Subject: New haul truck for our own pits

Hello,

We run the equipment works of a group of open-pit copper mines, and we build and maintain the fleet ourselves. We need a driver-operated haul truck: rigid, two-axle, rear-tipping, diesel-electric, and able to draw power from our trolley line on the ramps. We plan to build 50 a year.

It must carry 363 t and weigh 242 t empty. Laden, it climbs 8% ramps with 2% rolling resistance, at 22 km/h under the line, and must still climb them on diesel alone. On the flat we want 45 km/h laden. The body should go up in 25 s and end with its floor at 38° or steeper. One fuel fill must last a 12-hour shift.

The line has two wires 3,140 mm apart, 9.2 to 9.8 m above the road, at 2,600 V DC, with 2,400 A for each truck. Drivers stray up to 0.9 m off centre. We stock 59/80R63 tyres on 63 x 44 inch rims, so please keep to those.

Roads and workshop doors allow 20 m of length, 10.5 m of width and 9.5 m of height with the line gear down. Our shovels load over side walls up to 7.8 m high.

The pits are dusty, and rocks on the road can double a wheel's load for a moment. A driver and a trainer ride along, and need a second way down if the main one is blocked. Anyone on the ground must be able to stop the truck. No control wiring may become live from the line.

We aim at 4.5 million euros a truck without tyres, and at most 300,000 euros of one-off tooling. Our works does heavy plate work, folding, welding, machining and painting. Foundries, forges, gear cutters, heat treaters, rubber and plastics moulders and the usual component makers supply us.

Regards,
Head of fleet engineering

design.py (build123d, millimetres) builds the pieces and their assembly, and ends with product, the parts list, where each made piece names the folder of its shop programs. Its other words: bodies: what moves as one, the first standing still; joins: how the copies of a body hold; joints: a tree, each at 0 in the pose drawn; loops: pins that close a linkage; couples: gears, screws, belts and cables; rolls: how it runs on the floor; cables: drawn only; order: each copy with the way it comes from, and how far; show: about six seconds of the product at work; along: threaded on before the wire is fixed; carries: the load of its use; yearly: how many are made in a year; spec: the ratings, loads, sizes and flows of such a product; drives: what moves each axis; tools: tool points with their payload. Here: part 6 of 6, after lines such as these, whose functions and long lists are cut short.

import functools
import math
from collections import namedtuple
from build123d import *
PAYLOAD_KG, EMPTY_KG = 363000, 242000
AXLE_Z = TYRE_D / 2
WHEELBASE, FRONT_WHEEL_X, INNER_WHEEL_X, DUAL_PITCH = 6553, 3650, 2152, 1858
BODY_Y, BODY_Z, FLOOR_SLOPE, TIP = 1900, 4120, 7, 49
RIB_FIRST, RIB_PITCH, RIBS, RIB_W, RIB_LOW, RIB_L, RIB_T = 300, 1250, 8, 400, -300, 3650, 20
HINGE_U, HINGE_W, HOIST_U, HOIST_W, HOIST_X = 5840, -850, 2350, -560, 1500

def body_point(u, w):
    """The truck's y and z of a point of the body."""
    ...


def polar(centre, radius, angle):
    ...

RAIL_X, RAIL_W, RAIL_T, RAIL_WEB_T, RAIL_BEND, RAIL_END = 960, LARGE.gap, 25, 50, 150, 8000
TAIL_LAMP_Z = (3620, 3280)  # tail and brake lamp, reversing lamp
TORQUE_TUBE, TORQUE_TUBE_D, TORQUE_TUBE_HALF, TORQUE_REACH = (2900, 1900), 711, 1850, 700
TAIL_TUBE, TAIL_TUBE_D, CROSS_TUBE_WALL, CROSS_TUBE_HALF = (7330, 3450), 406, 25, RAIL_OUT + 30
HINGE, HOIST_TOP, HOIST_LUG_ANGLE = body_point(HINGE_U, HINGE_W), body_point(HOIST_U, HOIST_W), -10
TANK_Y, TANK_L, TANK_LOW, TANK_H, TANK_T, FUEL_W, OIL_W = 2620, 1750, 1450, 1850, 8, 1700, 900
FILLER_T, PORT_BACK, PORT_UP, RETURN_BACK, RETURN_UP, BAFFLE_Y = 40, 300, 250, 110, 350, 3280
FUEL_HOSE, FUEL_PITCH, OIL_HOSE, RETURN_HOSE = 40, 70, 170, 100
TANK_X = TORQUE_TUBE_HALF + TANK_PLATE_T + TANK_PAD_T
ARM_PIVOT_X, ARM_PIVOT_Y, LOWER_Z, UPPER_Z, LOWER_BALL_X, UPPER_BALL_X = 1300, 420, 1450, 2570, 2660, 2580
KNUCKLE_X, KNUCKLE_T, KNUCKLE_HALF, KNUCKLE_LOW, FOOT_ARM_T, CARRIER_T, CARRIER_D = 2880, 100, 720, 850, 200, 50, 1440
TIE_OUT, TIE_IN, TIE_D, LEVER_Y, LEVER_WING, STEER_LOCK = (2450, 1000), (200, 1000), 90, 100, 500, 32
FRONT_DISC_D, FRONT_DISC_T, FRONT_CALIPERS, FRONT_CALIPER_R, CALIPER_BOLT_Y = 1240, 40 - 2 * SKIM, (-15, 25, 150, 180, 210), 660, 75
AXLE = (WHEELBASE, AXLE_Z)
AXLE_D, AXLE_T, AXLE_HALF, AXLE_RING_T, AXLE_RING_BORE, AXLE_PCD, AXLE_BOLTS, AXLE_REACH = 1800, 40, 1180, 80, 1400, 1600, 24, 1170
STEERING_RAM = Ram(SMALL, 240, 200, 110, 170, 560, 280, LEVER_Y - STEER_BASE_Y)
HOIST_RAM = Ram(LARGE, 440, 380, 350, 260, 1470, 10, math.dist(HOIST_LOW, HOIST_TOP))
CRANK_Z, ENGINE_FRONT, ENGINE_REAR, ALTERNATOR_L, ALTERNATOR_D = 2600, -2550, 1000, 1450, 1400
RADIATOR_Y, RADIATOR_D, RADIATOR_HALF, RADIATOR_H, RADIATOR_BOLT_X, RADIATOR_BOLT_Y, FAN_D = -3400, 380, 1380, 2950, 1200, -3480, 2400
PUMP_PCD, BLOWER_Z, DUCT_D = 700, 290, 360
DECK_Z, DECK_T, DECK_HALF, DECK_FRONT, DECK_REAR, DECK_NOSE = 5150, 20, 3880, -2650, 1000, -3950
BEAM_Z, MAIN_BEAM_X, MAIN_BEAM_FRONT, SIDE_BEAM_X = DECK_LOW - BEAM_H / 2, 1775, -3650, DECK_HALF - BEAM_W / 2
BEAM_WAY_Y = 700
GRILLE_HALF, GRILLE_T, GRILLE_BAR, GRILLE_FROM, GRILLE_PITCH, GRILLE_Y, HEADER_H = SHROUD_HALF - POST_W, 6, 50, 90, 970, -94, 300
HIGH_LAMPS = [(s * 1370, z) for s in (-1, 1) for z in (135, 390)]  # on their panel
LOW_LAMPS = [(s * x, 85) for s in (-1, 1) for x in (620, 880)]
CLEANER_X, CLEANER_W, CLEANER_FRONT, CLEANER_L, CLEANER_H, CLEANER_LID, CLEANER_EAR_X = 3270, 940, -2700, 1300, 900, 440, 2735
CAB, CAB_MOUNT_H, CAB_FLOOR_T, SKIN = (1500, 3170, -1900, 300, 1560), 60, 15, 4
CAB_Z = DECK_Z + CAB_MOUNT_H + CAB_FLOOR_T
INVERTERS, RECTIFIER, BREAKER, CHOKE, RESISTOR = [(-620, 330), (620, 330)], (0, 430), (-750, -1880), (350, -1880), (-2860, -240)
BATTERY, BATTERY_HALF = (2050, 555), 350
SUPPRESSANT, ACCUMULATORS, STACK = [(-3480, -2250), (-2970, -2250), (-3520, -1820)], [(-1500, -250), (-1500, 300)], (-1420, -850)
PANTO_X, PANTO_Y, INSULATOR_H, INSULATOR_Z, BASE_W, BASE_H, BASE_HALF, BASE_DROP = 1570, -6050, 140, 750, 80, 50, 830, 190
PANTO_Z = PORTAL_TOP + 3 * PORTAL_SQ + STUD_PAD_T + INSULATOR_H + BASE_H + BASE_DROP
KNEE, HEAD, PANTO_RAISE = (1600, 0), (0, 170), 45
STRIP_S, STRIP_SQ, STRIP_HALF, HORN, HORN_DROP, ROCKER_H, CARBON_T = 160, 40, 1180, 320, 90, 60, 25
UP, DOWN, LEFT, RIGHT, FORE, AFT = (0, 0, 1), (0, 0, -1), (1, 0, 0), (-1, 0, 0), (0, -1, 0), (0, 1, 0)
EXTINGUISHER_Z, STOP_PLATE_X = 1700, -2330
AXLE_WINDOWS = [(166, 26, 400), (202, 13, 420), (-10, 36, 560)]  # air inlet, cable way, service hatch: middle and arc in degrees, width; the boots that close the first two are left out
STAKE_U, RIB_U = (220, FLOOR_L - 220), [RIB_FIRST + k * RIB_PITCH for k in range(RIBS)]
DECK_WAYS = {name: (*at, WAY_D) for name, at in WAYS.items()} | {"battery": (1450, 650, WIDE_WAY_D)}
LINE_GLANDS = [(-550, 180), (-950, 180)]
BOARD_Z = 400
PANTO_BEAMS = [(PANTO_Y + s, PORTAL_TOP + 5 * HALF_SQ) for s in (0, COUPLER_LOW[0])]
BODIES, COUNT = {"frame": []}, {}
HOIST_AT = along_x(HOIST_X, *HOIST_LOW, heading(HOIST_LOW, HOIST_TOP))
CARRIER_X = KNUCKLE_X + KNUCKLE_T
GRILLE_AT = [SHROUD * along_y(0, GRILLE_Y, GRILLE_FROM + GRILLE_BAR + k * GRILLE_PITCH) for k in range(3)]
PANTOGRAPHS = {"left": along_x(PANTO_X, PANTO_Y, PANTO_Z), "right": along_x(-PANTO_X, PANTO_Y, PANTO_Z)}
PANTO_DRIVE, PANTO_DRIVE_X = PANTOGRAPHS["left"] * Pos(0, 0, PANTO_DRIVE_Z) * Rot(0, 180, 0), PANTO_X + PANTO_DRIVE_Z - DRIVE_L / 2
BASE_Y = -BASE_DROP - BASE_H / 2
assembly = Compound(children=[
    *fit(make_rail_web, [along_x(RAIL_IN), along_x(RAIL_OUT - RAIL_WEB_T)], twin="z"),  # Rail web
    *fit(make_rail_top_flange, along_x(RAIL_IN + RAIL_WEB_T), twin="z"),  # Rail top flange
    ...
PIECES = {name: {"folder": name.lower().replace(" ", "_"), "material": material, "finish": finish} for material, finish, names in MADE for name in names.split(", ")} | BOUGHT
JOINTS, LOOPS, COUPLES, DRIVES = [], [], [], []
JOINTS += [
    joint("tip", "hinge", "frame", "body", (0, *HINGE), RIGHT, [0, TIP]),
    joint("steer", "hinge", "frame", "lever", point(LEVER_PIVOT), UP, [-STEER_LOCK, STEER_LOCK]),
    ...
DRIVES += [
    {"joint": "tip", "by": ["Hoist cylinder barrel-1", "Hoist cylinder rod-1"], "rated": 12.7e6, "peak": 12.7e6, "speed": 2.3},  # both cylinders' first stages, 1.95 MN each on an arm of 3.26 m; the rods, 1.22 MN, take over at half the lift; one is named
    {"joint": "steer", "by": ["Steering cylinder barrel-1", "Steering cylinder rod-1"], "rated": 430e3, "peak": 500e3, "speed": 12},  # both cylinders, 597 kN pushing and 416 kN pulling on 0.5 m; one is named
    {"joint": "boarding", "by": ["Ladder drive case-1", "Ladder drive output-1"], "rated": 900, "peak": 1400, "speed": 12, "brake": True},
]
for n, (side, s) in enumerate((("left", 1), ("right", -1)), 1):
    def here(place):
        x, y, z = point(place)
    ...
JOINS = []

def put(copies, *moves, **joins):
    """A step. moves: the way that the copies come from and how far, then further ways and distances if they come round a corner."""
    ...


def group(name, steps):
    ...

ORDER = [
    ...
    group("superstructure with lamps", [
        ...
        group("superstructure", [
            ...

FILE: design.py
            put("Landing handrail-1..2", UP, 1000, weld="Landing-1"),
            put("Platform handrail-1", UP, 3800, weld="Platform-1"),
            put("Platform knee rail-1", LEFT, 1700, weld="Platform handrail-1"),
            put("Gate rail-1", UP, 3700, weld="Platform handrail-1"),
            put("Wing rail foot-1..2", UP, 800, weld="Deck plate-1"),
            put("Side rail foot-1..2", UP, 800, weld="Deck plate-1"),
            put("Nose rail foot-1", UP, 800, weld="Deck plate-1"),
            put("Wing handrail-1", UP, 800, weld="Wing rail foot-1"),
            put("Wing handrail-2", UP, 1000, weld="Wing rail foot-2"),
            put("Wing knee rail-1", FORE, 2300, weld="Wing handrail-1"),
            put("Wing knee rail-2", FORE, 2300, weld="Wing handrail-2"),
            put("Side handrail-1..2", UP, 1000, weld="Side rail foot-1"),
            put("Side handrail-3..4", UP, 1000, weld="Side rail foot-2"),
            put("Side knee rail-1", LEFT, 500, weld="Side handrail-1"),
            put("Side knee rail-2", LEFT, 500, weld="Side handrail-2"),
            put("Side knee rail-3", RIGHT, 500, weld="Side handrail-3"),
            put("Side knee rail-4", RIGHT, 500, weld="Side handrail-4"),
            put("Nose handrail-1", UP, 1000, weld="Nose rail foot-1"),
            put("Nose knee rail-1", FORE, 1200, weld="Nose handrail-1"),
            put("Mirror post-1", UP, 1000, weld="Wing rail foot-2"),
            put("Mirror post-2", UP, 1600, weld="Wing rail foot-1, Wing handrail-1"),
            put("Stud pad-1", UP, 400, weld="Mirror post-1"),
            put("Stud pad-2", UP, 400, weld="Mirror post-2"),
            put("Stack flange-1", UP, 1600, weld="Deck plate-1"),
            put("Exhaust stack-1", UP, 1500, weld="Stack flange-1"),
        ]),
        put("@superstructure"),
        put("Washer M12-1..16", AFT, 5300),
        put("Headlamp-1", FORE, 1100),
        put("Bolt M12-1..2", (0, 0.9945, 0.1045), 100),
        put("Headlamp-2", FORE, 1100),
        put("Bolt M12-5..6", (0, 0.9945, 0.1045), 100),
        put("Headlamp-3", FORE, 1300),
        put("Bolt M12-9..10", (0, 0.9945, 0.1045), 100),
        put("Headlamp-4", FORE, 1300),
        put("Bolt M12-13..14", (0, 0.9945, 0.1045), 100),
        put("Fog lamp-1", FORE, 1100),
        put("Bolt M12-3..4", (0, 0.9945, 0.1045), 100),
        put("Fog lamp-2", FORE, 1100),
        put("Bolt M12-7..8", (0, 0.9945, 0.1045), 100),
        put("Fog lamp-3", FORE, 1300),
        put("Bolt M12-11..12", (0, 0.9945, 0.1045), 100),
        put("Fog lamp-4", FORE, 1300),
        put("Bolt M12-15..16", (0, 0.9945, 0.1045), 100),
    ]),
    put("@superstructure with lamps", UP, 3200),
    put("Bolt M20-63", UP, 100, AFT, 400, LEFT, 2800),
    put("Bolt M20-64", UP, 1200, AFT, 11200),
    put("Bolt M20-65", UP, 100, FORE, 400, DOWN, 4100),
    put("Bolt M20-66", UP, 100, AFT, 400, DOWN, 4100),
    put("Bolt M20-67", UP, 100, FORE, 800, DOWN, 4100),
    put("Bolt M20-68", UP, 100, AFT, 400, RIGHT, 2800),
    put("Bolt M20-69", UP, 1200, AFT, 11200),
    put("Bolt M20-70", UP, 100, FORE, 400, DOWN, 4100),
    put("Bolt M20-71", UP, 100, AFT, 400, DOWN, 4100),
    put("Bolt M20-72", UP, 100, FORE, 800, DOWN, 4100),
    put("Reversing lamp-1..2", AFT, 200),
    put("Tail lamp-1..2", AFT, 200),
    put("Indicator-1..2", FORE, 2200),
    put("Air cleaner-1", FORE, 3500),
    put("Bolt M12-17..20", DOWN, 100),
    put("Air cleaner-2", FORE, 3500),
    put("Bolt M12-21..24", DOWN, 100),
    put("Number display-1..2", FORE, 2200),
    put("Stop station-1", FORE, 1300),
    put("Extinguisher-1", FORE, 1300),
    put("Boarding ladder-1", UP, 5000),
    put("Boarding shaft-1", LEFT, 2500, weld="Boarding ladder-1"),
    put("Ladder drive case-1, Ladder drive output-1", LEFT, 1900, press={"Ladder drive output-1": "Boarding shaft-1"}),
    put("Bolt M12-25..26", LEFT, 100),
    put("Grommet-1..11", UP, 2100, press="Deck plate-1"),
    put("Wide grommet-1", UP, 2100, press="Deck plate-1"),
    put("Inverter-1", UP, 2000),
    put("Bolt M20-77..78", UP, 100),
    put("Inverter-2", UP, 2000),
    put("Bolt M20-79..80", UP, 100),
    put("Rectifier-1", UP, 2000),
    put("Bolt M20-81..82", UP, 100),
    put("Battery box-1", UP, 2000),
    put("Bolt M20-83..84", UP, 100),
    put("Line breaker-1", UP, 2000),
    put("Bolt M20-85..86", UP, 100),
    put("Line choke-1", UP, 2000),
    put("Bolt M20-87..88", UP, 100),
    put("Resistor grid-1", UP, 2000),
    put("Bolt M20-89..90", UP, 100),
    put("Suppressant cylinder-1", UP, 2000),
    put("Bolt M20-91..92", UP, 100),
    put("Suppressant cylinder-2", UP, 2000),
    put("Bolt M20-93..94", UP, 100),
    put("Suppressant cylinder-3", UP, 2000),
    put("Bolt M20-95..96", UP, 100),
    put("Accumulator-1", UP, 2000),
    put("Bolt M20-97..98", UP, 100),
    put("Accumulator-2", UP, 2000),
    put("Bolt M20-99..100", UP, 100),
    group("interlock", [
        put("Board bracket-1"),
        put("Board standoff-1..4", FORE, 100),
        put("Interlock board-1", UP, 200),
        put("Board screw-1..4", FORE, 50),
    ]),
    put("@interlock", UP, 2000),
    put("Bolt M12-33..34", UP, 100),
    group("cabinet", [
        put("Cabinet hood-1"),
        put("Cabinet front-1", UP, 1600, weld="Cabinet hood-1"),
        put("Cabinet back-1", UP, 1600, weld="Cabinet hood-1"),
    ]),
    put("@cabinet", UP, 2000),
    put("Short bolt M20-3..6", UP, 100),
    put("Cabinet panel-1", UP, 2000),
    put("Short bolt M12-1", FORE, 50, UP, 1900),
    put("Short bolt M12-2", FORE, 50),
    put("Short bolt M12-3", FORE, 50, UP, 1900),
    put("Short bolt M12-4", FORE, 50),
    put("Cabinet panel-2", UP, 2000),
    put("Short bolt M12-5..6", FORE, 50),
    put("Short bolt M12-7", FORE, 50, UP, 1900),
    put("Short bolt M12-8", FORE, 50),
    put("Cabinet panel-3", UP, 2000),
    put("Short bolt M12-9", FORE, 50, UP, 1900),
    put("Short bolt M12-10..12", FORE, 50),
    group("lined trolley box", [
        group("trolley box", [
            put("Trolley box hood-1"),
            put("Trolley box front-1", UP, 800, weld="Trolley box hood-1"),
            put("Trolley box back-1", UP, 800, weld="Trolley box hood-1"),
        ]),
        put("@trolley box"),
        put("Grommet-13..14", FORE, 100, press="Trolley box front-1"),
    ]),
    put("@lined trolley box", UP, 2000),
    put("Short bolt M20-7..10", UP, 100),
    group("grid box", [
        put("Grid box hood-1"),
        put("Grid box side-1..2", UP, 800, weld="Grid box hood-1"),
        put("Grid lid end-1", UP, 100, weld="Grid box side-1"),
        put("Grid lid end-2", UP, 400, weld="Grid box side-2"),
        put("Grid box lid-1", UP, 400, weld="Grid lid end-1..2"),
    ]),
    put("@grid box", UP, 2000),
    put("Short bolt M20-11..14", UP, 100, RIGHT, 2300),
    put("Cab mount-1..4", UP, 2100),
    group("cab", [
        put("Cab floor-1"),
        put("Grommet-12", UP, 100, press="Cab floor-1"),
        put("Seat-1", UP, 100),
        put("Bolt M12-27..28", UP, 100),
        put("Seat-2", UP, 1300),
        put("Bolt M12-29..30", UP, 100),
        put("Console-1", UP, 1300),
        put("Bolt M12-31..32", UP, 100),
        group("cab shell", [
            group("cab weldment", [
                put("Cab wall-1"),
                put("Cab back-1", UP, 1600, weld="Cab wall-1"),
                put("Cab roof-1", UP, 100, weld="Cab wall-1, Cab back-1"),
                put("Cab foot-1", FORE, 1000, weld="Cab wall-1"),
                put("Cab foot-2", AFT, 400, weld="Cab wall-1"),
                put("Cab foot-3..4", LEFT, 200, weld="Cab wall-1"),
            ]),
            put("@cab weldment"),
            put("Windscreen-1", FORE, 300, glue="Cab wall-1"),
            put("Side window-1", RIGHT, 200, glue="Cab wall-1"),
            put("Side window-2", LEFT, 200, glue="Cab wall-1"),
            put("Cab door-1, Door glass-1", RIGHT, 200),
            put("Long bolt M12-1..2", RIGHT, 100),
            put("Nut M12-1..2", LEFT, 50),
            put("Cab door-2, Door glass-2", LEFT, 200),
            put("Long bolt M12-3..4", LEFT, 100),
            put("Nut M12-3..4", RIGHT, 50, DOWN, 1600),
        ]),
        put("@cab shell", UP, 1300),
    ]),
    put("@cab", UP, 2000),
    put("Bolt M20-73..76", UP, 100),
    put("Mirror-1", RIGHT, 500),
    put("Mirror-2", AFT, 10700),
    put("Tyre-1, Rim-1", LEFT, 1500),
    put("Bolt M36-61..100", LEFT, 150),
    put("Tyre-3, Rim-3", LEFT, 3100),
    put("Bolt M36-221..260", LEFT, 150),
    put("Final drive housing-1, Final drive carrier-1, Final drive first stage-1, Final drive sun shaft-1", LEFT, 3200, press={"Final drive carrier-1": "Rear spindle seat-1", "Final drive sun shaft-1": "Wheel motor rotor-1"}),
    put("Bolt M36-141..180", LEFT, 150),
    put("Tyre-4, Rim-4", LEFT, 1200),
    put("Bolt M36-261..300", LEFT, 150),
    put("Tyre-2, Rim-2", RIGHT, 1500),
    put("Bolt M36-101..140", RIGHT, 150),
    put("Tyre-5, Rim-5", RIGHT, 3100),
    put("Bolt M36-301..340", RIGHT, 150),
    put("Final drive housing-2, Final drive carrier-2, Final drive first stage-2, Final drive sun shaft-2", RIGHT, 3200, press={"Final drive carrier-2": "Rear spindle seat-2", "Final drive sun shaft-2": "Wheel motor rotor-2"}),
    put("Bolt M36-181..220", RIGHT, 150),
    put("Tyre-6, Rim-6", RIGHT, 1200),
    put("Bolt M36-341..380", RIGHT, 150),
    group("body", [
        group("body weldment", [
            put("Floor half-1"),
            put("Floor half-2", UP, 2000, weld="Floor half-1"),
            put("Floor rib-1..8", LEFT, 4400, weld="Floor half-1"),
            put("Floor rib-9", RIGHT, 4400, weld="Floor half-2, Floor rib-1"),
            put("Floor rib-10", RIGHT, 4400, weld="Floor half-2, Floor rib-2"),
            put("Floor rib-11", RIGHT, 4400, weld="Floor half-2, Floor rib-3"),
            put("Floor rib-12", RIGHT, 4400, weld="Floor half-2, Floor rib-4"),
            put("Floor rib-13", RIGHT, 4400, weld="Floor half-2, Floor rib-5"),
            put("Floor rib-14", RIGHT, 4400, weld="Floor half-2, Floor rib-6"),
            put("Floor rib-15", RIGHT, 4400, weld="Floor half-2, Floor rib-7"),
            put("Floor rib-16", RIGHT, 4400, weld="Floor half-2, Floor rib-8"),
            put("Rib cap-1", LEFT, 700, weld="Floor rib-1"),
            put("Rib cap-2", LEFT, 700, weld="Floor rib-2"),
            put("Rib cap-3", LEFT, 700, weld="Floor rib-3"),
            put("Rib cap-4", LEFT, 700, weld="Floor rib-4"),
            put("Rib cap-5", LEFT, 700, weld="Floor rib-5"),
            put("Rib cap-6", LEFT, 700, weld="Floor rib-6"),
            put("Rib cap-7", LEFT, 700, weld="Floor rib-7"),
            put("Rib cap-8", LEFT, 700, weld="Floor rib-8"),
            put("Rib cap-9", RIGHT, 700, weld="Floor rib-9"),
            put("Rib cap-10", RIGHT, 700, weld="Floor rib-10"),
            put("Rib cap-11", RIGHT, 700, weld="Floor rib-11"),
            put("Rib cap-12", RIGHT, 700, weld="Floor rib-12"),
            put("Rib cap-13", RIGHT, 700, weld="Floor rib-13"),
            put("Rib cap-14", RIGHT, 700, weld="Floor rib-14"),
            put("Rib cap-15", RIGHT, 700, weld="Floor rib-15"),
            put("Rib cap-16", RIGHT, 700, weld="Floor rib-16"),
            put("Sill web-1", LEFT, 3400, weld="Floor rib-1..2"),
            put("Sill web-2", LEFT, 3400, weld="Floor rib-2..3"),
            put("Sill web-3", LEFT, 3400, weld="Floor rib-3..4"),
            put("Sill web-4", LEFT, 3400, weld="Floor rib-4..5"),
            put("Sill web-5", LEFT, 3400, weld="Floor rib-5..6"),
            put("Sill web-6", LEFT, 3400, weld="Floor rib-6..7"),
            put("Sill web-7", LEFT, 3400, weld="Floor rib-7..8"),
            put("Sill web-8", RIGHT, 3400, weld="Floor rib-9..10"),
            put("Sill web-9", RIGHT, 3400, weld="Floor rib-10..11"),
            put("Sill web-10", RIGHT, 3400, weld="Floor rib-11..12"),
            put("Sill web-11", RIGHT, 3400, weld="Floor rib-12..13"),
            put("Sill web-12", RIGHT, 3400, weld="Floor rib-13..14"),
            put("Sill web-13", RIGHT, 3400, weld="Floor rib-14..15"),
            put("Sill web-14", RIGHT, 3400, weld="Floor rib-15..16"),
            put("Body sill-1", LEFT, 3500, weld="Floor rib-1..4, Sill web-1..4"),
            put("Body sill-2", LEFT, 3500, weld="Floor rib-5..8, Sill web-4..7, Body sill-1"),
            put("Body sill-3", RIGHT, 3500, weld="Floor rib-9..12, Sill web-8..11"),
            put("Body sill-4", RIGHT, 3500, weld="Floor rib-13..16, Sill web-11..14, Body sill-3"),
            put("Sill cap-1", LEFT, 3500, weld="Body sill-1"),
            put("Sill cap-2", LEFT, 3500, weld="Body sill-2"),
            put("Sill cap-3", RIGHT, 3500, weld="Body sill-3"),
            put("Sill cap-4", RIGHT, 3500, weld="Body sill-4"),
            put("Hinge pad-1", LEFT, 3500, weld="Body sill-2"),
            put("Hinge pad-2", RIGHT, 3500, weld="Body sill-4"),
            put("Hinge eye-1", LEFT, 3400, weld="Hinge pad-1"),
            put("Hinge eye-2", RIGHT, 3400, weld="Hinge pad-2"),
            put("Hoist lug-1", LEFT, 2700, weld="Floor half-1, Floor rib-2..3"),
            put("Hoist lug-2", (0, 0.1219, -0.9925), 900, weld="Floor half-1, Floor rib-2..3"),
            put("Hoist lug-3", RIGHT, 2700, weld="Floor half-2, Floor rib-10..11"),
            put("Hoist lug-4", (0, 0.1219, -0.9925), 900, weld="Floor half-2, Floor rib-10..11"),
            put("Small lug-9", LEFT, 1200, weld="Floor rib-6"),
            put("Small lug-10", AFT, 3100, weld="Floor rib-6"),
            put("Small lug-11", RIGHT, 1200, weld="Floor rib-14"),
            put("Small lug-12", AFT, 3100, weld="Floor rib-14"),
            put("Body side-1", UP, 1500, weld="Floor half-1"),
            put("Body side-2", UP, 2500, weld="Floor half-2"),
            put("Front wall-1", LEFT, 8800, weld="Floor half-1..2, Body side-1..2"),
            put("Top rail-1", UP, 1100, weld="Body side-1"),
            put("Top rail-2", UP, 1100, weld="Body side-2"),
            put("Front stake-1", LEFT, 200, weld="Body side-1"),
            put("Front stake-2", RIGHT, 200, weld="Body side-2"),
            put("Rear stake-1", LEFT, 200, weld="Body side-1"),
            put("Rear stake-2", RIGHT, 200, weld="Body side-2"),
            put("Belt rail-1", LEFT, 200, weld="Body side-1"),
            put("Belt rail-2", RIGHT, 200, weld="Body side-2"),
            put("Wall stake-1..2", LEFT, 3800, weld="Front wall-1"),
            put("Wall stake-3..4", RIGHT, 3800, weld="Front wall-1"),
            put("Canopy bracket-1..2", FORE, 4000, weld="Front wall-1"),
            put("Canopy rear panel-1", FORE, 3900, weld="Front wall-1, Canopy bracket-1..2"),
            put("Canopy front panel-1", UP, 700, weld="Canopy bracket-1..2, Canopy rear panel-1"),
            put("Fascia-1", UP, 600, weld="Canopy front panel-1"),
            put("Canopy wing-1", LEFT, 400, weld="Canopy rear panel-1, Canopy front panel-1"),
            put("Canopy wing-2", RIGHT, 400, weld="Canopy rear panel-1, Canopy front panel-1"),
            put("Deflector back-1", UP, 800, weld="Canopy front panel-1"),
            put("Deflector-1", UP, 800, weld="Fascia-1, Deflector back-1"),
            put("Deflector cheek-1..2", UP, 1300, weld="Fascia-1, Deflector back-1"),
        ]),
        put("@body weldment"),
        put("Large bearing ring-12, Large bearing ball-12", LEFT, 3700, press={"Large bearing ring-12": "Hinge eye-1"}),
        put("Large bearing ring-13, Large bearing ball-13", RIGHT, 3700, press={"Large bearing ring-13": "Hinge eye-2"}),
    ]),
    put("@body", UP, 3600),
    put("Large pin-12", LEFT, 500),
    put("Large pin-13", RIGHT, 500),
    put("Large pin-16", LEFT, 500),
    put("Large pin-17", RIGHT, 500),
    put("Bolt M20-51", LEFT, 100),
    put("Bolt M20-52", RIGHT, 100),
    put("Bolt M20-55", LEFT, 100),
    put("Bolt M20-56", RIGHT, 100),
    put("Rock ejector-1", AFT, 3000),
    put("Small pin-24", LEFT, 350),
    put("Bolt M20-36", LEFT, 100),
    put("Rock ejector-2", AFT, 3000),
    put("Small pin-25", RIGHT, 350),
    put("Bolt M20-37", RIGHT, 100),
    group("portal", [
        put("Portal sill-1"),
        put("Portal post-1, Portal post-3", UP, 2300, weld="Portal sill-1"),
        put("Portal lintel-1", UP, 100, weld="Portal post-1, Portal post-3"),
        put("Sway brace-1", FORE, 200, weld="Portal sill-1, Portal post-1"),
        put("Sway brace-2", FORE, 200, weld="Portal sill-1, Portal post-3"),
        put("Portal jib-1..2", UP, 200, weld="Portal lintel-1"),
        put("Portal lintel-2", LEFT, 4000, weld="Portal jib-1..2"),
        put("Portal post-2", LEFT, 300, weld="Portal lintel-2"),
        put("Portal post-4", RIGHT, 300, weld="Portal lintel-2"),
        put("Portal sill-2", LEFT, 3900, weld="Portal post-2, Portal post-4"),
        put("Portal lacing-1", LEFT, 200, weld="Portal post-1..2"),
        put("Portal lacing-2", RIGHT, 3800, weld="Portal post-1..2"),
        put("Portal lacing-3", LEFT, 200, weld="Portal post-1..2"),
        put("Portal lacing-4", RIGHT, 3800, weld="Portal post-1..2"),
        put("Portal lacing-5", RIGHT, 200, weld="Portal post-3..4"),
        put("Portal lacing-6", LEFT, 150, UP, 2500, weld="Portal post-3..4"),
        put("Portal lacing-7", RIGHT, 200, weld="Portal post-3..4"),
        put("Portal lacing-8", LEFT, 150, UP, 1500, weld="Portal post-3..4"),
        put("Portal lintel-3", UP, 100, weld="Portal jib-1..2"),
        put("Pantograph beam-1..2", UP, 200, weld="Portal jib-1..2"),
        put("Portal cap-1", UP, 500, weld="Portal lintel-1"),
        put("Portal cap-2", UP, 500, weld="Portal lintel-2"),
        put("Portal cap-3", UP, 200, weld="Portal lintel-3"),
        put("Portal cap-4", UP, 200, weld="Pantograph beam-1"),
        put("Portal cap-5", UP, 200, weld="Pantograph beam-2"),
        put("Portal cap-6", UP, 500, weld="Portal lintel-1"),
        put("Portal cap-7", UP, 500, weld="Portal lintel-2"),
        put("Portal cap-8", UP, 200, weld="Portal lintel-3"),
        put("Portal cap-9", UP, 200, weld="Pantograph beam-1"),
        put("Portal cap-10", UP, 200, weld="Pantograph beam-2"),
        put("Portal cap-11..12", UP, 400, weld="Portal jib-1"),
        put("Portal cap-13..14", UP, 400, weld="Portal jib-2"),
        put("Stud pad-3..6", UP, 100, weld="Pantograph beam-1"),
        put("Stud pad-7..10", UP, 100, weld="Pantograph beam-2"),
        put("Drive post-1..2", UP, 100, weld="Pantograph beam-1"),
        put("Drive seat-1", UP, 100, weld="Drive post-1"),
        put("Drive seat-2", UP, 100, weld="Drive post-2"),
        put("Knee brace-1", AFT, 200, weld="Portal lintel-2, Portal post-2"),
        put("Knee brace-2", AFT, 200, weld="Portal lintel-2, Portal post-4"),
        put("Nose brace-1", LEFT, 800, weld="Portal post-1, Pantograph beam-1"),
        put("Nose brace-2", RIGHT, 800, weld="Portal post-3, Pantograph beam-1"),
    ]),
    put("@portal", UP, 3200),
    put("Bolt M20-101..108", UP, 100, FORE, 3500),
    put("Insulator-1..8", UP, 500),
    group("left pantograph", [
        group("left pantograph base", [
            put("Lower boom-1"),
            put("Knee fork-1..2", UP, 200, weld="Lower boom-1"),
            put("Main shaft-1", LEFT, 500, weld="Lower boom-1"),
            put("Shaft lug-1", LEFT, 100),
            put("Shaft lug-2", RIGHT, 400),
            put("Base bar-1", LEFT, 1000, weld="Shaft lug-1..2"),
            put("Base tie-1..2", UP, 400, weld="Base bar-1"),
            put("Base bar-2", LEFT, 1700, weld="Base tie-1..2"),
            put("Coupler lug-1", LEFT, 900, weld="Base bar-2"),
        ]),
        put("@left pantograph base"),
        put("Insulating shaft-1", RIGHT, 700, press="Main shaft-1"),
        group("left upper frame", [
            group("left upper weldment", [
                put("Head shaft-1"),
                put("Head crank-1", LEFT, 900, weld="Head shaft-1"),
                put("Tip lug-1", LEFT, 100),
                put("Tip lug-2", RIGHT, 100),
                put("Tip bar-1", UP, 200, weld="Tip lug-1..2"),
                put("Upper tube-1..2", UP, 200, weld="Tip bar-1"),
                put("Knee bridge-1", UP, 200, weld="Upper tube-1..2"),
                put("Knee lever-1", UP, 400, weld="Knee bridge-1"),
                put("Rocker-1", LEFT, 100, weld="Head shaft-1"),
                put("Rocker-2", RIGHT, 100, weld="Head shaft-1"),
                put("Strip carrier-1..2", UP, 200, weld="Rocker-1..2"),
            ]),
            put("@left upper weldment"),
            put("Knee bush-1", LEFT, 1600, press="Knee lever-1"),
            put("Carbon strip-1", UP, 100, glue="Strip carrier-1"),
            put("Carbon strip-2", UP, 100, glue="Strip carrier-2"),
        ]),
        put("@left upper frame", UP, 300),
        put("Knee pin-1", LEFT, 1600),
        put("Nut M20-1", RIGHT, 50),
        put("Coupling rod-1", AFT, 1400),
        put("Shoulder screw-1, Shoulder screw-3", LEFT, 100),
        put("Guide rod-1", (0, -0.9985, 0.0555), 2000),
        put("Shoulder screw-5, Shoulder screw-7", LEFT, 100),
    ]),
    put("@left pantograph", UP, 300),
    put("Long bolt M20-9", UP, 100, FORE, 400),
    put("Long bolt M20-10", UP, 150, LEFT, 2500),
    put("Long bolt M20-11..12", UP, 150),
    put("Pantograph drive case-1, Pantograph drive output-1", RIGHT, 220, FORE, 700, press={"Pantograph drive output-1": "Insulating shaft-1"}),
    put("Bolt M20-109", UP, 60, FORE, 400),
    put("Bolt M20-110", UP, 100),
    group("right pantograph", [
        group("right pantograph base", [
            put("Lower boom-2"),
            put("Knee fork-3..4", UP, 200, weld="Lower boom-2"),
            put("Main shaft-2", LEFT, 200, weld="Lower boom-2"),
            put("Shaft lug-3", LEFT, 400),
            put("Shaft lug-4", RIGHT, 100),
            put("Base bar-3", RIGHT, 1300, weld="Shaft lug-3..4"),
            put("Base tie-3..4", UP, 400, weld="Base bar-3"),
            put("Base bar-4", RIGHT, 1700, weld="Base tie-3..4"),
            put("Coupler lug-2", RIGHT, 900, weld="Base bar-4"),
        ]),
        put("@right pantograph base"),
        put("Insulating shaft-2", LEFT, 700, press="Main shaft-2"),
        group("right upper frame", [
            group("right upper weldment", [
                put("Head shaft-2"),
                put("Head crank-2", RIGHT, 900, weld="Head shaft-2"),
                put("Tip lug-3", LEFT, 100),
                put("Tip lug-4", RIGHT, 100),
                put("Tip bar-2", UP, 200, weld="Tip lug-3..4"),
                put("Upper tube-3..4", UP, 200, weld="Tip bar-2"),
                put("Knee bridge-2", UP, 200, weld="Upper tube-3..4"),
                put("Knee lever-2", UP, 400, weld="Knee bridge-2"),
                put("Rocker-3", LEFT, 100, weld="Head shaft-2"),
                put("Rocker-4", RIGHT, 100, weld="Head shaft-2"),
                put("Strip carrier-3..4", UP, 200, weld="Rocker-3..4"),
            ]),
            put("@right upper weldment"),
            put("Knee bush-2", RIGHT, 1600, press="Knee lever-2"),
            put("Carbon strip-3", UP, 100, glue="Strip carrier-3"),
            put("Carbon strip-4", UP, 100, glue="Strip carrier-4"),
        ]),
        put("@right upper frame", UP, 300),
        put("Knee pin-2", LEFT, 1600),
        put("Nut M20-2", RIGHT, 50),
        put("Coupling rod-2", AFT, 1400),
        put("Shoulder screw-2, Shoulder screw-4", LEFT, 100),
        put("Guide rod-2", (0, -0.9985, 0.0555), 2000),
        put("Shoulder screw-6, Shoulder screw-8", LEFT, 100),
    ]),
    put("@right pantograph", UP, 600),
    put("Long bolt M20-13", UP, 150, RIGHT, 2500),
    put("Long bolt M20-14", UP, 100, FORE, 400),
    put("Long bolt M20-15..16", UP, 150),
    put("Pantograph drive case-2, Pantograph drive output-2", LEFT, 220, FORE, 700, press={"Pantograph drive output-2": "Insulating shaft-2"}),
    put("Bolt M20-111", UP, 60, FORE, 400),
    put("Bolt M20-112", UP, 100),
]


# ================================================================ Cables, hoses and ducts
# Traction link, 2600 V DC, 2400 A. Sources: the alternator through three phases and the rectifier, or the trolley line through
#   the pantographs (left plus, right minus), the line breaker and the choke.
#   Each wheel motor, 1200 A peak: its inverter, three cables of 300 mm2. Braking resistor and its fans, 1750 A: the right inverter's chopper.
#   Line, link and chopper: 1200 mm2 a pole. The steelwork is the earth; braids bond the cab, the body and the axle to it.
# 24 V DC, 250 A. Source: the engine's charger and the battery box, which fuses and switches each load and reads the transducers.
#   Pantograph drives, 31 A peak, and ladder drive, 16 A: contactors in the battery box; one cable each with motor, brake and encoder cores.
#   The pantograph drives and their cables lie on the earthed portal; the insulating shafts part them from the line.
#   Lamps, indicators and displays, 27 A: the box's outputs. Strut transducers: its inputs. Console and engine controller: supply and CAN.
# Interlock board, 24 V, 4 A fuse at J1; it makes its own 5 V, 0.5 A. The stop buttons in the console (J2) and on the bumper (J3) hold
#   relay K1, which feeds the gate drivers and the line breaker (J4, 24 V) and the brake release valve (J5). J7 is CAN; J8 and J9 read
#   the angles of body and steering, J10 and J11 the front wheels' speed. Each motor's speed pickup goes to its inverter.
# Oil, 172 and 190 bar. Source: the pump drive, whose valves feed the hoist, the steering, the accumulators and the brakes, and return it to the tank.
# Air, 4 m3/s: blower, duct, axle box, the motors' six ways, out by the spindle flanges. The cleats that hold cables and hoses every metre are left out
CABLES, ORANGE, RUBBER, MAIN = [], "#d9641e plastic", "black rubber", 60


def run(d, way, count=1, spread=(0, 0, 0), finish=RUBBER):
    """Cables side by side, round these corners at three diameters. A name among the corners is the body that carries those after it."""
    corners, body = [], "frame"
    for item in way:
        if isinstance(item, str):
            body = item
        else:
            corners.append((body, Vector(item)))
    legs = [(q - p).normalized() for (_, p), (_, q) in zip(corners, corners[1:])]
    for k in range(count):
        aside = Vector(spread) * (k - (count - 1) / 2)
        through = [(corners[0][0], corners[0][1] + aside, legs[0])]
        for (body, corner), a, b in zip(corners[1:], legs, legs[1:]):
            mitre = aside - a * aside.dot(a + b) / a.dot(a + b)
            aside, back = mitre - b * mitre.dot(b), 3.1 * d * math.tan(math.radians(a.get_angle(b)) / 2)
            through += [(body, corner + mitre - a * back, a), (body, corner + mitre + b * back, b)]
        through.append((corners[-1][0], corners[-1][1] + aside, legs[-1]))
        CABLES.append({"d": d, "finish": finish, "through": [[body, [round(v, 1) for v in p], [round(v, 4) for v in to]] for body, p, to in through]})


def on_hand(s, *way):
    """The way as given for the left side (s = 1), or its mirror image."""
    return [p.format("left" if s > 0 else "right") if isinstance(p, str) else (s * p[0], p[1], p[2]) for p in way]


def under_deck(name, z, dx=0, dy=0, top=5300):
    """Down through a hole in the deck, from top to z."""
    x, y, _ = DECK_WAYS[name]
    return [(x + dx, y + dy, top), (x + dx, y + dy, z)]


def from_board(x, row, slot):
    """From a plug in the board's upper (1) or lower (-1) row, down to the gap over the collar."""
    z, (dx, dy) = DECK_Z + BOARD_Z + 41 * row, polar((0, 0), 55, 36 * slot)
    return [(x, -89, z), (x, -250 + 14 * (slot % 5), z), *under_deck("signals", 4960 + 15 * slot, dx, dy, 5400 - 12 * slot)]


def from_battery(slot):
    """From a gland of the battery box, down to the gap over the collar."""
    row, column = divmod(slot, 6)
    down = under_deck("battery", 5060 - 30 * row, 45 - 30 * row, 28 * column - 70, 5320 + 40 * row)
    return [(BATTERY[0] - BATTERY_HALF, *down[0][1:]), *down]


def on_pantograph(s, *way):
    return [p.format("left" if s > 0 else "right") if isinstance(p, str) else tuple((PANTOGRAPHS["left" if s > 0 else "right"] * Pos(*p)).position) for p in way]


def in_axle(x, radius, angle=AXLE_WINDOWS[1][0]):
    return (x, *polar(AXLE, radius, angle))


def at_front_hub(x, radius, angle):
    return (x, *polar((0, AXLE_Z), radius, angle))

TANK_PORT, RETURN_PORT = (TANK_Y + TANK_L - PORT_BACK, TANK_LOW + PORT_UP), (TANK_Y + TANK_L - RETURN_BACK, TANK_LOW + RETURN_UP)
PUMP_Y, PUMP_Z, PUMP_SIDE = ENGINE_REAR + ALTERNATOR_L + 250, CRANK_Z - 90, 245
run(35, [(190, 1250, CRANK_Z + 850), (190, 1250, 4500), *under_deck("phases", 4500, top=5700)[::-1], (190, 550, 5700)], 3, (45, 0, 0), ORANGE)  # alternator to rectifier
run(MAIN, [(-400, -1880, 5400), (-100, -1880, 5400)], 2, (0, 0, 70), ORANGE)  # breaker to choke
run(MAIN, [(350, -1760, 5750), *under_deck("line", 4940, top=5750), (200, -700, 4940), *under_deck("link", 4940, top=5800)[::-1], (200, 200, 5800)], 2, (65, 0, 0), ORANGE)  # choke to link
run(MAIN, [(-810, 270, 5550), *under_deck("chopper", 4940, top=5550), (-810, -580, 4940), (-1300, -580, 4850), (RESISTOR[0], -580, 4850), *under_deck("grid", 4850, top=5500)[::-1], (RESISTOR[0], RESISTOR[1] - 720, 5500)], 2, (65, 0, 0), ORANGE)  # chopper to resistor
run(DUCT_D, [(0, PUMP_Y + 300, CRANK_Z + BLOWER_Z), (0, 3330, CRANK_Z + BLOWER_Z), (0, 3950, 2500), "axle", in_axle(0, AXLE_D / 2 - AXLE_T, AXLE_WINDOWS[0][0])])  # the motors' cooling air
run(300, [(-490, -1150, 3660), (*STACK, 3660), (*STACK, DECK_Z)], finish="stainless steel")  # exhaust
run(100, [(1150, -3020, 4450), (1150, -2450, 4450), (1150, -2200, 2750), (480, -2200, 2750)])  # coolant, hot
run(100, [(-1200, -3020, 2350), (-1200, -2665, 2350), (-370, -2665, 2350), (-370, -2350, 2350)])  # coolant, cold
run(FUEL_HOSE, [(TANK_X + TANK_T, *TANK_PORT), (760, *TANK_PORT), (760, TANK_PORT[0], 2400), (760, 700, 2400), (455, 700, 2400)], 2, (0, FUEL_PITCH, 0))  # fuel, feed and return
run(OIL_HOSE, [(-TANK_X - TANK_T, *TANK_PORT), (-130, *TANK_PORT), (-130, PUMP_Y + 500, PUMP_Z - 50)])  # oil from the tank
run(RETURN_HOSE, [(130, PUMP_Y + 470, PUMP_Z - 50), (130, *RETURN_PORT), (-TANK_X - TANK_T, *RETURN_PORT)])  # oil back to the tank
run(16, [(CAB[0] - 110, -600, CAB_Z - 8), (CAB[0] - 220, -600, CAB_Z - 8), (CAB[0] - 220, -600, DECK_Z)], finish="copper")  # earth, cab
run(16, [(400, TAIL_TUBE[0], TAIL_TUBE[1] + TAIL_TUBE_D / 2), (400, TAIL_TUBE[0], 3900), (400, *HINGE), "body", (400, *body_point(RIB_U[4], RIB_LOW - 200)), (400, *body_point(RIB_U[4], RIB_LOW))], finish="copper")  # earth, body
run(16, [(300, *polar(TORQUE_TUBE, TORQUE_TUBE_D / 2, -20)), (300, 4400, 1400), "axle", in_axle(300, AXLE_D / 2, 215)], finish="copper")  # earth, axle
for k, (x, y) in enumerate(ACCUMULATORS):
    run(25, [(-PUMP_SIDE, 2750 + 35 * k, PUMP_Z), (-480, 2750 + 35 * k, PUMP_Z), (-480, 2750 + 35 * k, 3560 + 40 * k), (-760, 700, 3950 + 40 * k), (-1250, 700, 4200 + 40 * k), (-1250, 420 + 40 * k, 4200 + 40 * k), (-1250, 420 + 40 * k, 5020), *under_deck("oil", 5020, 0, 40 * k - 20, 5350)[::-1], (-1250, y, 5350), (x + 148, y, 5350)])
run(25, [*from_battery(18), (1405, 580, 4500), (950, 580, 2750), (480, 580, 2750)], 2, (0, 28, 0))  # starters and charger
run(12, [*from_battery(0), (1495, -500, 5060), (1495, -1700, 4880), *under_deck("cab", 4880, top=5500)[::-1], (2460, -1700, 5500)])  # console
run(10, [*from_battery(1), (-300, 400, 5060), *from_board(-55, 1, 0)[::-1]])  # the board's supply
run(10, [*from_battery(2), (-250, 440, 5060), *from_board(-51, -1, 1)[::-1]])  # CAN
run(10, [*from_board(-33, 1, 2), (1400, -1500, 4880), *under_deck("cab", 4880, 0, 20, 5560)[::-1], (2460, -1680, 5560)])  # stop button in the cab
run(10, [*from_board(-15, 1, 3), (-1550, -2300, 4880), (-1550, -2600, 1900), (-2000, -2900, 1815), (STOP_PLATE_X, -3300, 1815), (STOP_PLATE_X, -3650, 1815), (STOP_PLATE_X, -3650, 1595)])  # stop button on the bumper
run(10, [(29, -89, 5591), (29, -200, 5591), (29, -200, 6100), (-320, -200, 6100), (-320, 350, 6100), (-380, 350, 6100)])  # gate supply, right
run(10, [(34, -89, 5591), (34, -180, 5591), (34, -180, 6100), (320, -180, 6100), (320, 350, 6100), (380, 350, 6100)])  # gate supply, left
run(10, [*from_board(24, 1, 4), (200, -1435, 5090), *under_deck("line", 5090, 0, -55, 5250)[::-1], (-550, -1500, 5250), (-550, -1650, 5250)])  # the line breaker's coil
run(10, [*from_board(51, 1, 5), (-300, 600, 5035), (-450, 1100, 4300), (-450, 2600, 3400), (0, 2600, 3100), (0, 2600, CRANK_Z + 280)])  # brake release and the pump drive's valves
run(10, [*from_board(-19, -1, 6), (-300, 500, 5050), (450, 1100, 4300), (820, 1700, 3000), (820, 3400, 3420), (820, 5400, 3420), (820, 6900, 3650), (820, 7100, 4000), (1300, 7100, 3950), (1300, HINGE[0] - 120, HINGE[1] - 220), (1215, HINGE[0] - 120, HINGE[1] - 220)])  # the body's angle
run(10, [*from_board(3, -1, 7), (-800, -500, 5065), (-800, -850, 4800), (-800, -850, 1700), (0, LEVER_Y - 420, 1700), (0, LEVER_Y - 420, 1555)])  # the steering's angle
run(16, [*from_battery(3), (1495, -2300, 4880), (1550, -2600, 2100), (2000, -2900, 2100), (2720, -3650, 2100), (2720, -4600, 2100), (2720, -4695, 2200)])  # ladder drive
for n, s in enumerate((1, -1)):
    run(MAIN, on_hand(s, (260, 400, 5900), (380, 400, 5900)), 2, (0, 0, 70), ORANGE)  # link to inverter
    run(25, [(s * 500, RADIATOR_Y + RADIATOR_D, 4680), (s * 500, -600, 4680), (s * 400, -400, 4980), (s * 400, 400, 4980), *under_deck("coolant", 4980, 30 * s, 0, 5850)[::-1], (s * 500, 660, 5850), (s * 500, 560, 5850)], 2, (30, 0, 0))  # the inverter's coolant
    run(35, on_hand(s, (620, 270, 5280), *under_deck("left_motor", 5030, top=5280), (620, 700, 5030), (620, 700, 4100), (760, 1450, 2750), (760, 4600, 2700), "axle", in_axle(110, 1450), in_axle(110, 540), in_axle(410, 540)), 3, (42 * s, 0, 0), ORANGE)  # inverter to motor
    run(10, on_hand(s, (620, 270, 5230), *under_deck("left_motor", 5090, 0, 45, 5230), (620, 770, 5090), (620, 770, 4100), (760, 1500, 2850), (760, 4700, 2780), "axle", in_axle(30, 1400, 199), in_axle(30, 300, 199), in_axle(30, 300, 250), in_axle(30, 540, 250), in_axle(410, 540, 250)))  # speed pickup
    run(16, on_hand(s, (261, 2600, 2700), (380, 2600, 2700), (380, 3400, 2700), (300, 4700, 2300), "axle", in_axle(185, 1300, 198), in_axle(185, 700, 198), in_axle(185, 600, 180), in_axle(185, 460, 180)), 2, (0, 20, 0))  # rear brakes, service and parking
    run(10, on_hand(s, "axle", *((205, WHEELBASE + y, AXLE_Z + z) for y, z in ((-400, 140), (-400, 480), (400, 480), (400, 140)))), 2, (20, 0, 0), "zinc steel")  # on to the second caliper
    run(70, on_hand(s, (PUMP_SIDE, 3040, PUMP_Z), (600, 3040, PUMP_Z), (600, 3040, 3560), (HOIST_X, 3040, 3560), "{} hoist barrel", *(tuple((HOIST_AT * Pos(1000, HOIST_RAM.od / 2 + out)).position) for out in (350, 0))), 2, (0, 75, 0))  # hoist
    for k, y in enumerate((-1130, -480)):
        run(32, on_hand(s, (PUMP_SIDE, 2860 + 40 * k, PUMP_Z), (730 - 40 * k, 2860 + 40 * k, PUMP_Z), (730 - 40 * k, 2350, 2250), (730 - 40 * k, y + 300, 2250), "{} steering cylinder", (LEVER_WING, y, 1950), (LEVER_WING, y, LOWER_Z + STEERING_RAM.od / 2)))  # steering, to each end of the barrel
    for k, port in enumerate(FRONT_CALIPERS[1::2]):
        y = 640 - 1280 * k
        run(16, on_hand(s, (PUMP_SIDE - 20, 2830 - 25 * k, PUMP_Z + 65), (640, 2830 - 25 * k, PUMP_Z + 65), (800, 2000, 2600 + 25 * k), (800, y, 2600 + 25 * k), (1300, y, 2800), "{} knuckle", at_front_hub(2500, 560, port), at_front_hub(CARRIER_X + CARRIER_T, 560, port)))  # front brakes
    for a, b in zip(FRONT_CALIPERS, FRONT_CALIPERS[1:]):
        if b - a < 90:
            run(10, on_hand(s, "{} knuckle", at_front_hub(3080, 680, a + 10.6), at_front_hub(3080, 680, b - 10.6)), finish="zinc steel")  # caliper to caliper
    run(10, [*from_board(25 + 22 * n, -1, 8 + n), *on_hand(s, (1200, 450, 5050), (1200, 450, 3000), "{} knuckle", (2450, 560, 2800), at_front_hub(2700, 540, 50), at_front_hub(CARRIER_X - 55, 540, 50))])  # wheel speed
    run(250, on_hand(s, (CLEANER_X - CLEANER_W / 2, -2000, 4600), (1300, -2000, 4600), (450, -1470, 3820)))  # intake air
    run(10, [*from_battery(4 + n), *on_hand(s, (1500, 400, 4800), (1700, 400, 3900), "{} front strut", (1987, 400, 3700), (1987, 180, 3700))])  # front strut's pressure
    run(10, [*from_battery(6 + n), *on_hand(s, (700, 1100, 4400), (800, 1700, 3060), (800, 3400, 3450), (800, 5400, 3450), (700, 7000, 3000), "{} rear strut", (600, 7720, 2500), (RAIL_X - 220, 7720, 2500))])  # rear strut's pressure
    tail = [(RAIL_X - 100, RAIL_END + 65, z) for z in TAIL_LAMP_Z]
    run(8, [*from_battery(20 + n), *on_hand(s, (680, 1100, 4400), (780, 1700, 3090), (780, 3400, 3480), (780, 5400, 3480), (700, 6900, 3720), (700, 7800, 3720), (700, *tail[0][1:]), tail[0])])  # tail lamp
    run(8, on_hand(s, (RAIL_X, tail[0][1], TAIL_LAMP_Z[0] - 75), (RAIL_X, tail[0][1], TAIL_LAMP_Z[1] + 70)))  # on to the reversing lamp
    run(8, [*from_battery(8 + n), *on_hand(s, (1350, BEAM_WAY_Y, 4880), (SIDE_BEAM_X, BEAM_WAY_Y, 4880), (SIDE_BEAM_X, BEAM_WAY_Y, BEAM_Z), (SIDE_BEAM_X, DECK_FRONT, BEAM_Z))])  # indicator
    run(8, [*from_battery(10 + n), *on_hand(s, (1300, -500, 5030), (1300, -2400, 4880), (2700, -2400, 4210), (2700, -2720, 4210), (CLEANER_X - 380, -2720, 4210))])  # number display
    for k, (panel, lamps) in enumerate(((GRILLE_AT[2], HIGH_LAMPS[2:]), (GRILLE_AT[0], LOW_LAMPS[2:]))):
        for lamp_at in lamps:
            behind = [tuple((panel * Pos(*lamp_at, z)).position) for z in (-60, GRILLE_T)]
            run(8, [*from_battery(12 + 2 * k + n), *on_hand(s, (1440, -500, 5000), (1440, -2400, 4850), (1440, -3450, 4850), (1440, -3450, behind[0][2]), *behind)])  # lamps
    post = on_hand(s, (1690, -4900, 7655), (1690, -2950, 7655), (1690, -2950, DECK_Z + LINE_GLANDS[n][1]))
    gland = LINE_GLANDS[n][0]
    run(MAIN, [*on_pantograph(s, (640, BASE_Y, -s * 300), (900, BASE_Y, -s * 300)), *post, (gland, *post[-1][1:]), (gland, -2110, post[-1][2])])  # pantograph to breaker
    drive_cable = [(1660, -500, 5030), (1660, -2300, 4880), (1900, -2500, 4880), (1900, -2850, 4880), (1900, -2850, 7655), (1900, PANTO_Y - 100, 7655), (1900, PANTO_Y - 100, PANTO_BEAMS[0][1])]
    to_motor = [(PANTO_DRIVE_X, PANTO_Y - ahead, z) for ahead, z in ((100, PANTO_BEAMS[0][1]), (460, PANTO_BEAMS[0][1]), (460, PANTO_Z - 95), (360, PANTO_Z - 95))]
    run(16, [*from_battery(16 + n), *on_hand(s, *drive_cable, *to_motor)])  # pantograph drive
    braid = [(0, -BASE_DROP, -160), (0, -110, -160), (-160, -20, -160), "{} lower boom", (-60, 130, -120), (200, 0, -60), (1200, 0, -60), (1520, -150, -110), "{} upper frame", (1780, 60, -110), (1400, 170, -200), (420, 150, -500), "{} head", (STRIP_S, 135, -560), (STRIP_S, HEAD[1] + ROCKER_H, -560)]
    run(24, on_pantograph(s, *braid), 2, (26, 0, 0), "copper")  # braids from the strips past each pivot to the base

product = {
    "name": "Mine haul truck, 363 t, diesel-electric with trolley assist",
    "yearly": 50,
    "pieces": PIECES,
    "bodies": BODIES,
    "joins": JOINS,
    "joints": JOINTS,
    "loops": LOOPS,
    "couples": COUPLES,
    "drives": DRIVES,
    "tools": [{"on": "Floor half-1", "at": [0, *body_point(3400, 1500)], "payload_kg": PAYLOAD_KG}],
    "carries": [{"on": ["Floor half-1", "Floor half-2"], "newtons": round(PAYLOAD_KG * 9.81)}],
    "rolls": {"along": list(FORE), "wheels": [["left front wheel", "Tyre-1"], ["right front wheel", "Tyre-2"], ["left rear wheel", "Tyre-3", "Tyre-4"], ["right rear wheel", "Tyre-5", "Tyre-6"]]},
    "cables": CABLES,
    "order": ORDER,
    "show": [
        {"move": {"left pantograph": PANTO_RAISE, "right pantograph": PANTO_RAISE}, "seconds": 1},
        {"move": {"roll": 6000}, "seconds": 1.5},
        {"move": {"left pantograph": 0, "right pantograph": 0, "steer": 28, "left lower arm": 1, "right lower arm": 1}, "seconds": 1},
        {"move": {"steer": 0, "left lower arm": 0, "right lower arm": 0, "tip": TIP, "left ejector": TIP, "right ejector": TIP}, "seconds": 2},
        {"move": {"tip": 0, "left ejector": 0, "right ejector": 0, "boarding": 165}, "seconds": 1.5},
    ],
    "spec": {"grams": 1000 * EMPTY_KG},
}
